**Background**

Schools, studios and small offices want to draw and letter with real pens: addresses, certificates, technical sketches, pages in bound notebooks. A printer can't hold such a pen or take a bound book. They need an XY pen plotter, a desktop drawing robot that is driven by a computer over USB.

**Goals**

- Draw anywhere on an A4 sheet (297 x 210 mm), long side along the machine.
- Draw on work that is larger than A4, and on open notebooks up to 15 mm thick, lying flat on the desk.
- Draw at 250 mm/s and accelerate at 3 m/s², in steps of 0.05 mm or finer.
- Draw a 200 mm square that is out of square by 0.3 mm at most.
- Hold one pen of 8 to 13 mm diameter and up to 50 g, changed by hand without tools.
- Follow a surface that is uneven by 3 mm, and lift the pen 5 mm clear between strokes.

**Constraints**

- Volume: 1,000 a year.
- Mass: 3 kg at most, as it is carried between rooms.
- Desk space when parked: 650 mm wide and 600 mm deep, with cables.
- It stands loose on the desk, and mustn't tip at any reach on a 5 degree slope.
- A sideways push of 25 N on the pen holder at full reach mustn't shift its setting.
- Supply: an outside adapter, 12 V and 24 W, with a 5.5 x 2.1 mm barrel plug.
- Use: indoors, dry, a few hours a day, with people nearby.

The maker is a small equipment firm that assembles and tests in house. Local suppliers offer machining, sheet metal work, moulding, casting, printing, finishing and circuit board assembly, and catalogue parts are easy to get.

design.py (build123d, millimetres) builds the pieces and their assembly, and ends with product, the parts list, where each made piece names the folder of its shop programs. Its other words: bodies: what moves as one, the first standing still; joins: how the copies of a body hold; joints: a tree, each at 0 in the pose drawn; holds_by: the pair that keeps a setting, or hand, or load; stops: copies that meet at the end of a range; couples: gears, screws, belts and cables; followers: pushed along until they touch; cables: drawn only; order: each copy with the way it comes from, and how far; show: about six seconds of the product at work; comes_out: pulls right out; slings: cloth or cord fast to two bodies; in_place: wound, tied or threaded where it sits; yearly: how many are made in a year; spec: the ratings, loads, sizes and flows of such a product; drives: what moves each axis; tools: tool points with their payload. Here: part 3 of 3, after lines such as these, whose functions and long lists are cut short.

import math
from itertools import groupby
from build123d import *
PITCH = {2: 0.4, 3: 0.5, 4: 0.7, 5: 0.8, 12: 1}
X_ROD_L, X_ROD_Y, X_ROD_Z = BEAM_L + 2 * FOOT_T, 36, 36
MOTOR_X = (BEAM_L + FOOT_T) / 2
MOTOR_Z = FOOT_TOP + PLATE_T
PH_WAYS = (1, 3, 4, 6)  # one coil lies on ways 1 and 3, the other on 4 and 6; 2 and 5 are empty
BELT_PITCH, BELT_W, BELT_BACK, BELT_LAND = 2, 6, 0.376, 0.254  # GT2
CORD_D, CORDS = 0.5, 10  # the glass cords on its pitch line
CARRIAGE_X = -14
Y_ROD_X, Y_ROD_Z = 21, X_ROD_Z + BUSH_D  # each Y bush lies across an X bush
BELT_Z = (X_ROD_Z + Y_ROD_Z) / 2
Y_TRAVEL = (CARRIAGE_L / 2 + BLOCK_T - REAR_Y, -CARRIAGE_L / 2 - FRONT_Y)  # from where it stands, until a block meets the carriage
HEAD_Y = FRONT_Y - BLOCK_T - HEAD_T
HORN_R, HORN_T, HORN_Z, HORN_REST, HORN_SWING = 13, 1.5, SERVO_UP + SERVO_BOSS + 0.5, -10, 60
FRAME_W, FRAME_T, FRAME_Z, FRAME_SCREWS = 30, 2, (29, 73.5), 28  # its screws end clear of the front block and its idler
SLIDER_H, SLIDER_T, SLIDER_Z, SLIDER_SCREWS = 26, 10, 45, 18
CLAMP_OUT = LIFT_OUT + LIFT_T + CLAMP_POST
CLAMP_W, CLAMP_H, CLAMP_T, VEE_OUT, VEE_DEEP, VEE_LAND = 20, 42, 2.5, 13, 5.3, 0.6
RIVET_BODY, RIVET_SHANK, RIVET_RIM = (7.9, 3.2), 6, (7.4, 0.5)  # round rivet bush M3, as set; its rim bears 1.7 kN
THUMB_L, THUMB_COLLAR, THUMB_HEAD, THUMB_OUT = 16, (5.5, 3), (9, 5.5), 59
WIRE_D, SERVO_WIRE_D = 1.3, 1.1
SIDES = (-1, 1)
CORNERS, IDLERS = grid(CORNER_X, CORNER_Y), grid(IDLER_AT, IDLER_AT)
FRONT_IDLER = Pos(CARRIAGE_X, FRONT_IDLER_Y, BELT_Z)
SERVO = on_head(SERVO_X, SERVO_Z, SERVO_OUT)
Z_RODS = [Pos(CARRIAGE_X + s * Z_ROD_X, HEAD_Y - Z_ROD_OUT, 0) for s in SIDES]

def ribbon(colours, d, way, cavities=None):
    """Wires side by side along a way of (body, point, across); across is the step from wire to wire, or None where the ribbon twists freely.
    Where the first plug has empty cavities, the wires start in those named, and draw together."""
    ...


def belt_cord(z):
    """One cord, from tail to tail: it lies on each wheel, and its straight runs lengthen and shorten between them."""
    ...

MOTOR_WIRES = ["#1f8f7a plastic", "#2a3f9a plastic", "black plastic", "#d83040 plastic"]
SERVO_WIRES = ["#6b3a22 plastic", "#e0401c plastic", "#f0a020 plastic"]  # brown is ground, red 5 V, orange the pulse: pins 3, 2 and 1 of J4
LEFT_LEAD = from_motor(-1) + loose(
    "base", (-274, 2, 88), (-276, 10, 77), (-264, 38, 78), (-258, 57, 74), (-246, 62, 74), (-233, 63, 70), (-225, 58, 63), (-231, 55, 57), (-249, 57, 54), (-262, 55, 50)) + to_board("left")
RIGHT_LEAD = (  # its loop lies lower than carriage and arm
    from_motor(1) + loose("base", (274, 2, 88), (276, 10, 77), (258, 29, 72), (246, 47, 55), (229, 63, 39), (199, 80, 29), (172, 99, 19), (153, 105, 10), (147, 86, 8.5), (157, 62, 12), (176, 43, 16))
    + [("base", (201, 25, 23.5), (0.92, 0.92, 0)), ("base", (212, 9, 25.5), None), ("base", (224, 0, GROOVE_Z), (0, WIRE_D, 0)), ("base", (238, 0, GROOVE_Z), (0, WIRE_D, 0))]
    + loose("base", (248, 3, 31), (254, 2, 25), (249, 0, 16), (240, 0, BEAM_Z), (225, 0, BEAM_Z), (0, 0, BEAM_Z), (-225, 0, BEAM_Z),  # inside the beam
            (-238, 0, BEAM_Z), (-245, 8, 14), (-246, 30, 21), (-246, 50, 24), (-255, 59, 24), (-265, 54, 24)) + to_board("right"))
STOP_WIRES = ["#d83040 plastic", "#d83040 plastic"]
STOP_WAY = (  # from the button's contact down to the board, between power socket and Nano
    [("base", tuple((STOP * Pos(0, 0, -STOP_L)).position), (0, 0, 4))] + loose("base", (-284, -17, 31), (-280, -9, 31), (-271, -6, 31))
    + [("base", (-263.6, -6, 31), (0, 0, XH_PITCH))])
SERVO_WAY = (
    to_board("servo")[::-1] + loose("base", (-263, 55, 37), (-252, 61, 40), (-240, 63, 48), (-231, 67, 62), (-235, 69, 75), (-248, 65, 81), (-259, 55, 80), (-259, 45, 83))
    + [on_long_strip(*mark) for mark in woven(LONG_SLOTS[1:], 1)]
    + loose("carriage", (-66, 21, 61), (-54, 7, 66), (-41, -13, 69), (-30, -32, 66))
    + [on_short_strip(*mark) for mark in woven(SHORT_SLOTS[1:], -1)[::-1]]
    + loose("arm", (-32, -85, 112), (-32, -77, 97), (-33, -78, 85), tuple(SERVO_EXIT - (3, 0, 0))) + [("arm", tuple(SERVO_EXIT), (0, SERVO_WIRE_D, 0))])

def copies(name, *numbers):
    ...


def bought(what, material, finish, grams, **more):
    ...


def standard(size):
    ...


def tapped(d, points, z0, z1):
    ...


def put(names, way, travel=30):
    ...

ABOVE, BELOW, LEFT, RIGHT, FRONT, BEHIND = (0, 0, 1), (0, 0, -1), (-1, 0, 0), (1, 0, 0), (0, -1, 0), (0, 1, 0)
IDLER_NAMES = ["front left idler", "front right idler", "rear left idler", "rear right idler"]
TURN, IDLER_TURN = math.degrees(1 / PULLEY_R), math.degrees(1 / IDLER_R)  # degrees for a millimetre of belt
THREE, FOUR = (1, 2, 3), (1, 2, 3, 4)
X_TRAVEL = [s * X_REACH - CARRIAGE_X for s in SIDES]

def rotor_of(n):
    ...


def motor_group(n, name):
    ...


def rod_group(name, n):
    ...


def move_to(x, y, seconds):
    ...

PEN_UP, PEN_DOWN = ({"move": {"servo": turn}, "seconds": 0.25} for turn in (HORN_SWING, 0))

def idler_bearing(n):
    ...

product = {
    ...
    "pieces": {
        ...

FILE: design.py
        "Belt clamp screw": standard("ISO7380 M3x10"),
        "Head screw": standard("ISO7045 M4x10"),
        "Servo screw": standard("ISO7045 M2x6"),
        "Lift screw": standard("ISO7045 M2x10"),
        "Lift nut": standard("ISO10511 M2"),
        "Frame screw": standard("ISO7380 M3x5"),
        "Z rod clip": {"bought": "DIN6799 2.3"},
        "Cover screw": standard("ISO4762 M2x4"),
        "Pen clamp screw": standard("ISO7380 M3x6"),
        "Clamp nut": bought("round rivet bush M3, body 7.9 x 3.2, shank 5.5, for sheet 2.5", "steel", "zinc steel", 1.3, set=True, threads=tapped(3, [(0, 0)], RIVET_BODY[1], 0)),
        "Bracket screw": standard("ISO7380 M3x8"),
        "Board screw": standard("ISO7380 M3x16"),
        "Lid screw": standard("ISO7380 M3x8"),
        "Strip screw": standard("ISO7380 M3x4"),
        "Anchor screw": standard("ISO7380 M3x8"),
        "Root screw": standard("ISO7380 M3x10"),
    },
    "bodies": {
        "base": ["Beam-1"],
        "left rotor": [*rotor_of(1), "Pulley-1", "Pulley set screws-1"],
        "right rotor": [*rotor_of(2), "Pulley-2", "Pulley set screws-2"],
        "carriage": ["Carriage tray-1", "Belt round idlers-1", "Carriage top-1", *copies("Corner screw", *range(1, 9)), *copies("Idler inner ring", *range(1, 9)),
                     *[f"{name}-{n}" for name in ("Carriage spacer", "X bush", "Y bush", "Idler post", "Idler screw", "Idler shim", "Idler nut", "Strip screw") for n in FOUR]],
        **{name: copies("Idler outer ring", 2 * n - 1, 2 * n) for n, name in enumerate(IDLER_NAMES, 1)},
        "arm": ["Front block-1", "Belt along arm-1", "Rear block-1", "Front idler hub-1", "Idler shim-5", "Front idler screw-1", "Belt clamp-1", "Head plate-1", "Servo case-1", "Slide frame-1", "Slide cover-1", "Short strip-1", "Strip backing-2",
                *[f"{name}-{n}" for name in ("Y rod", "Belt clamp screw", "Head screw", "Servo screw", "Frame screw", "Z rod", "Root spacer", "Root screw") for n in (1, 2)],
                *[f"{name}-{n}" for name in ("Block set screw", "Z rod clip", "Cover screw") for n in FOUR]],
        "front idler": ["Front idler wheel-1"],
        "horn": ["Servo output-1", "Servo horn-1", "Lift sleeve-1", "Lift screw-1", "Lift nut-1"],
        "slider": ["Slider-1", "Lift plate-1", "Pen clamp-1", "Clamp nut-1", *copies("Z bush", *THREE), *copies("Clamp standoff", 1, 2), *copies("Pen clamp screw", 1, 2)],
        "thumb screw": ["Thumb screw-1"],
    },
    "joins": [
        *[[f"Pad-{n}", f"Foot-{2 - n % 2}", "glue"] for n in FOUR],
        # The ball bushes have no join: the corner screws draw tray and top together on each crossed pair.
        *[[f"Z bush-{n}", "Slider-1", "press"] for n in THREE],
        ["Z rod-2", "Slide frame-1", "press"],
        ["Clamp nut-1", "Pen clamp-1", "stake"],
        *[[socket, "Controller board-1", "solder"] for socket in ("Motor lead socket-1", "Motor lead socket-2", "Servo lead socket-1", "Power socket-1")],
        *[[f"{name} plug-{n}", f"{name} socket-{n}", "press"] for name, n in (("Motor", 1), ("Motor", 2), ("Motor lead", 1), ("Motor lead", 2), ("Servo lead", 1))],
    ],
    "joints": [
        {"name": "x", "type": "slide", "on": "base", "moves": "carriage", "at": [CARRIAGE_X, -X_ROD_Y, X_ROD_Z], "axis": [1, 0, 0], "range": X_TRAVEL},
        {"name": "y", "type": "slide", "on": "carriage", "moves": "arm", "at": [CARRIAGE_X + Y_ROD_X, 0, Y_ROD_Z], "axis": [0, 1, 0], "range": list(Y_TRAVEL)},
        {"name": "servo", "type": "hinge", "on": "arm", "moves": "horn", "at": list(SERVO.position), "axis": [0, -1, 0], "range": [0, HORN_SWING]},
        {"name": "pen", "type": "slide", "on": "arm", "moves": "slider", "at": [*tuple(Z_RODS[0].position)[:2], SLIDER_Z], "axis": [0, 0, 1],
         "range": [FRAME_Z[0] + FRAME_T - SLIDER_Z + SLIDER_H / 2, FRAME_Z[1] - FRAME_T - SLIDER_Z - SLIDER_H / 2]},
        {"name": "pen grip", "type": "screw", "on": "slider", "moves": "thumb screw", "at": [CARRIAGE_X, HEAD_Y - THUMB_OUT, SLIDER_Z], "axis": [0, 1, 0], "pitch": PITCH[3],
         "range": [-7920, 3780], "comes_out": True, "holds_by": ["Thumb screw-1", "Clamp nut-1"]},
        *[{"name": name, "type": "hinge", "on": "base", "moves": name, "at": [s * MOTOR_X, 0, MOTOR_Z], "axis": [0, 0, 1]} for s, name in zip(SIDES, ("left rotor", "right rotor"))],
        *[{"name": name, "type": "hinge", "on": "carriage", "moves": name, "at": [CARRIAGE_X + x, y, BELT_Z], "axis": [0, 0, 1]} for name, (x, y) in zip(IDLER_NAMES, IDLERS)],
        {"name": "front idler", "type": "hinge", "on": "arm", "moves": "front idler", "at": list(FRONT_IDLER.position), "axis": [0, 0, 1]},
    ],
    "stops": [{"joint": joint, "at": at, "between": ["Carriage top-1", other]}
              for joint, travel, others in (("x", X_TRAVEL, copies("Motor plate", 1, 2)), ("y", Y_TRAVEL, ["Rear block-1", "Front block-1"])) for at, other in zip(travel, others)],
    "couples": [
        # The rear idlers turn with y alone; CROSS_DRIVE gives the motors and the other wheels of the belt.
        *[{"follows": IDLER_NAMES[k], "drive": "y", "ratio": -s * IDLER_TURN, "between": [f"Idler outer ring-{2 * k + 1}", "Belt along arm-1"], "friction": True} for k, s in zip((2, 3), SIDES)],
    ],
    "followers": [{"joint": "pen", "between": ["Lift plate-1", "Lift sleeve-1"], "toward": -1}],
    "slings": [["Long strip-1", "base", "carriage"], ["Short strip-1", "carriage", "arm"]],
    # Both motors drive each axis, at 32 mm a turn. At 1 A each holds 55 N of belt, and on 12 V it pulls 23 N at 250 mm/s; mass and friction ask 8 N at 3 m/s2.
    # The belt is pulled to 12 N: tooth by tooth under its clamp, and finely by sliding the rear block on its rods.
    "drives": [
        {"joint": "x", "by": ["Motor stator-1", "Motor rotor-1"], "rated": 39, "peak": 78, "speed": 250, "with": "y"},
        {"joint": "y", "by": ["Motor stator-2", "Motor rotor-2"], "rated": 39, "peak": 78, "speed": 250, "with": "x"},
        {"joint": "servo", "by": ["Servo case-1", "Servo output-1"], "rated": 0.06, "peak": 0.18, "speed": 600},
    ],
    "tools": [{"on": "Pen clamp-1", "at": [CARRIAGE_X, HEAD_Y - CLAMP_OUT - VEE_OUT, SLIDER_Z], "payload_kg": 0.05}],
    # 12 V, 2 A: from an outside adapter through the barrel jack, a 2 A fuse, the stop button and a diode to both A4988 drivers and the 5 V converter.
    # The Nano is fed ahead of the button. It senses when the rail behind the button is cut, ends the job, and keeps the drivers off until a new start.
    # The Nano takes its 12 V through a diode of its own, so USB can't feed back into the supply; a pull-up keeps the drivers off until the Nano enables them.
    # A suppressor diode across the drivers' rail, behind the button, takes what the motors generate when the carriage is pushed by hand.
    # 5 V, 1 A: from the converter to the servo. 5 V, 0.1 A: from the Nano's regulator, or USB, to the drivers' logic.
    # Left motor: driver A2, 1 A a phase, socket J2, four wires AWG 24. Right motor: driver A3, socket J3, four wires through the beam.
    # Each motor's ways 1 and 3 go to one bridge of its driver, and 4 and 6 to the other.
    # Servo, with its own potentiometer: pin D11, socket J4, three wires AWG 26 along both strips.
    # The belt's glass cords run unbroken through its three stretches, and round every wheel.
    # The steppers run open loop; this model has no brake, encoder, limit switch or fan. The stop button cuts all drives.
    "cables": ribbon(MOTOR_WIRES, WIRE_D, LEFT_LEAD, PH_WAYS) + ribbon(MOTOR_WIRES, WIRE_D, RIGHT_LEAD, PH_WAYS) + ribbon(SERVO_WIRES, SERVO_WIRE_D, SERVO_WAY) + ribbon(STOP_WIRES, WIRE_D, STOP_WAY)
              + [belt_cord(BELT_Z + (k + 0.5 - CORDS / 2) * BELT_W / CORDS) for k in range(CORDS)],
    "order": [
        # The cross is built first, on the open tray: the belt is laid round the idlers from above, and the rods bring the bushes.
        # The arm is laid across at its point of balance, and the top's windows centre its bushes.
        {"put": ["Carriage tray-1"]}, put(copies("Idler screw", *FOUR), BELOW), put(copies("Idler post", *FOUR), ABOVE),
        *[idler_bearing(n) for n in (1, 3, 5, 7)], put(copies("Idler shim", *FOUR), ABOVE), *[idler_bearing(n) for n in (2, 4, 6, 8)], put(copies("Idler nut", *FOUR), ABOVE),
        put(copies("Carriage spacer", *FOUR), ABOVE), put(copies("Corner screw", *FOUR), BELOW),
        rod_group("front X rod", 1), put(["@front X rod"], ABOVE), rod_group("rear X rod", 2), put(["@rear X rod"], ABOVE),
        {"put": ["Belt along base-1", "Belt round idlers-1", "Belt along arm-1"], "in_place": "threaded"},
        {"group": "arm", "steps": [
            {"put": ["Front block-1"]}, put(["Idler shim-5"], BELOW), put(["Front idler wheel-1", "Front idler hub-1"], BELOW), put(["Front idler screw-1"], BELOW),
            put(copies("Y rod", 1, 2), BEHIND), put(copies("Block set screw", 1, 2), ABOVE), put(copies("Y bush", 1, 2), BEHIND, 340), put(copies("Y bush", 3, 4), BEHIND, 280)]},
        put(["@arm"], ABOVE), put(["Carriage top-1"], ABOVE), put(copies("Corner screw", 5, 6, 7, 8), ABOVE),
        put(["Rear block-1"], BEHIND), put(copies("Block set screw", 3, 4), ABOVE),
        {"group": "beam", "steps": [{"put": ["Beam-1"]}, put(copies("Foot dowel", 1, 2), LEFT), put(copies("Foot dowel", 3, 4), RIGHT), put(["Foot-1"], LEFT), put(copies("Beam screw", 1, 2), LEFT)]},
        put(["@beam"], LEFT), put(["Foot-2"], RIGHT), put(copies("Beam screw", 3, 4), RIGHT), put(copies("Foot set screw", *FOUR), ABOVE), put(copies("Pad", *FOUR), BELOW),
        # The belt's side loops, still slack, go over the pulleys as the motors come down; then its tails are pulled tight.
        motor_group(1, "left drive"), put(["@left drive"], ABOVE), motor_group(2, "right drive"), put(["@right drive"], ABOVE), put(copies("Plate screw", *FOUR), ABOVE),
        put(["Belt clamp-1"], BEHIND), put(copies("Belt clamp screw", 1, 2), BEHIND),
        {"group": "head", "steps": [
            {"put": ["Head plate-1"]}, put(["Slide frame-1"], FRONT), put(copies("Frame screw", 1, 2), FRONT),
            {"group": "slider", "steps": [{"put": ["Slider-1"]}, put(copies("Z bush", 1, 2), BELOW), put(["Z bush-3"], ABOVE)]},  # their bores are then sized
            put(["@slider"], FRONT), put(copies("Z rod", 1, 2), ABOVE, 55), put(copies("Z rod clip", *FOUR), FRONT),
            put(["Servo case-1", "Servo output-1"], BEHIND), put(copies("Servo screw", 1, 2), BEHIND),
            {"group": "horn", "steps": [{"put": ["Servo horn-1"]}, put(["Lift sleeve-1"], FRONT), put(["Lift screw-1"], FRONT), put(["Lift nut-1"], BEHIND)]},
            put(["@horn"], FRONT), put(["Lift plate-1"], FRONT), put(copies("Clamp standoff", 1, 2), FRONT),
            put(["Slide cover-1"], FRONT), put(copies("Cover screw", *FOUR), FRONT),
            {"group": "clamp", "steps": [{"put": ["Pen clamp-1"]}, put(["Clamp nut-1"], FRONT)]},
            put(["@clamp"], FRONT), put(copies("Pen clamp screw", 1, 2), FRONT), put(["Thumb screw-1"], FRONT)]},
        put(["@head"], FRONT), put(copies("Head screw", 1, 2), FRONT),
        put(["Long strip-1"], ABOVE), put(["Strip backing-1"], LEFT), put(copies("Anchor screw", 1, 2), LEFT), put(copies("Bracket standoff", *THREE), LEFT),
        {"group": "controller", "steps": [
            {"put": ["Controller bracket-1"]}, put(copies("Board screw", *FOUR), RIGHT), put(copies("Board spacer", *FOUR), LEFT),
            {"group": "board", "steps": [{"put": ["Controller board-1"]}, put([*copies("Motor lead socket", 1, 2), "Servo lead socket-1", "Power socket-1"], LEFT)]},
            put(["@board"], LEFT), put(copies("Lid standoff", *FOUR), LEFT)]},
        put(["@controller"], LEFT), put(copies("Bracket screw", *THREE), LEFT),
        {"group": "case front", "steps": [{"put": ["Case front-1"]}, put(["Stop button-1"], FRONT), put(["Stop button nut-1"], BEHIND)]},
        put(["@case front"], LEFT), put(["Case rear-1"], LEFT), put(copies("Case side", 1, 2), LEFT), put(["Case lid-1"], LEFT), put(copies("Lid screw", *FOUR), LEFT),
        put(copies("Root spacer", 1, 2), BEHIND, 10), put(["Short strip-1"], ABOVE), put(["Strip backing-2"], BEHIND, 10), put(copies("Root screw", 1, 2), BEHIND, 14),
        put(copies("Strip screw", *FOUR), ABOVE, 8),
        put(["Motor plug-1"], LEFT), put(["Motor plug-2"], RIGHT), put([*copies("Motor lead plug", 1, 2), "Servo lead plug-1"], BEHIND),
    ],
    "show": [
        PEN_UP, move_to(-100, -10, 0.6), PEN_DOWN, move_to(100, -10, 0.9), move_to(100, -150, 0.6), move_to(-100, -150, 0.9), move_to(-100, -10, 0.6),
        move_to(40, -150, 0.8), PEN_UP, move_to(0, 0, 0.7), PEN_DOWN,
    ],
    "spec": {"grams": 2400, "volts": 12, "watts": 24, "mates": [["Motor plate-1", "NEMA 17"]],
             "loads": [{"on": "Pen clamp-1", "newtons": 25, "way": list(RIGHT)}]},  # a push on the head that slides the whole on its pads
}
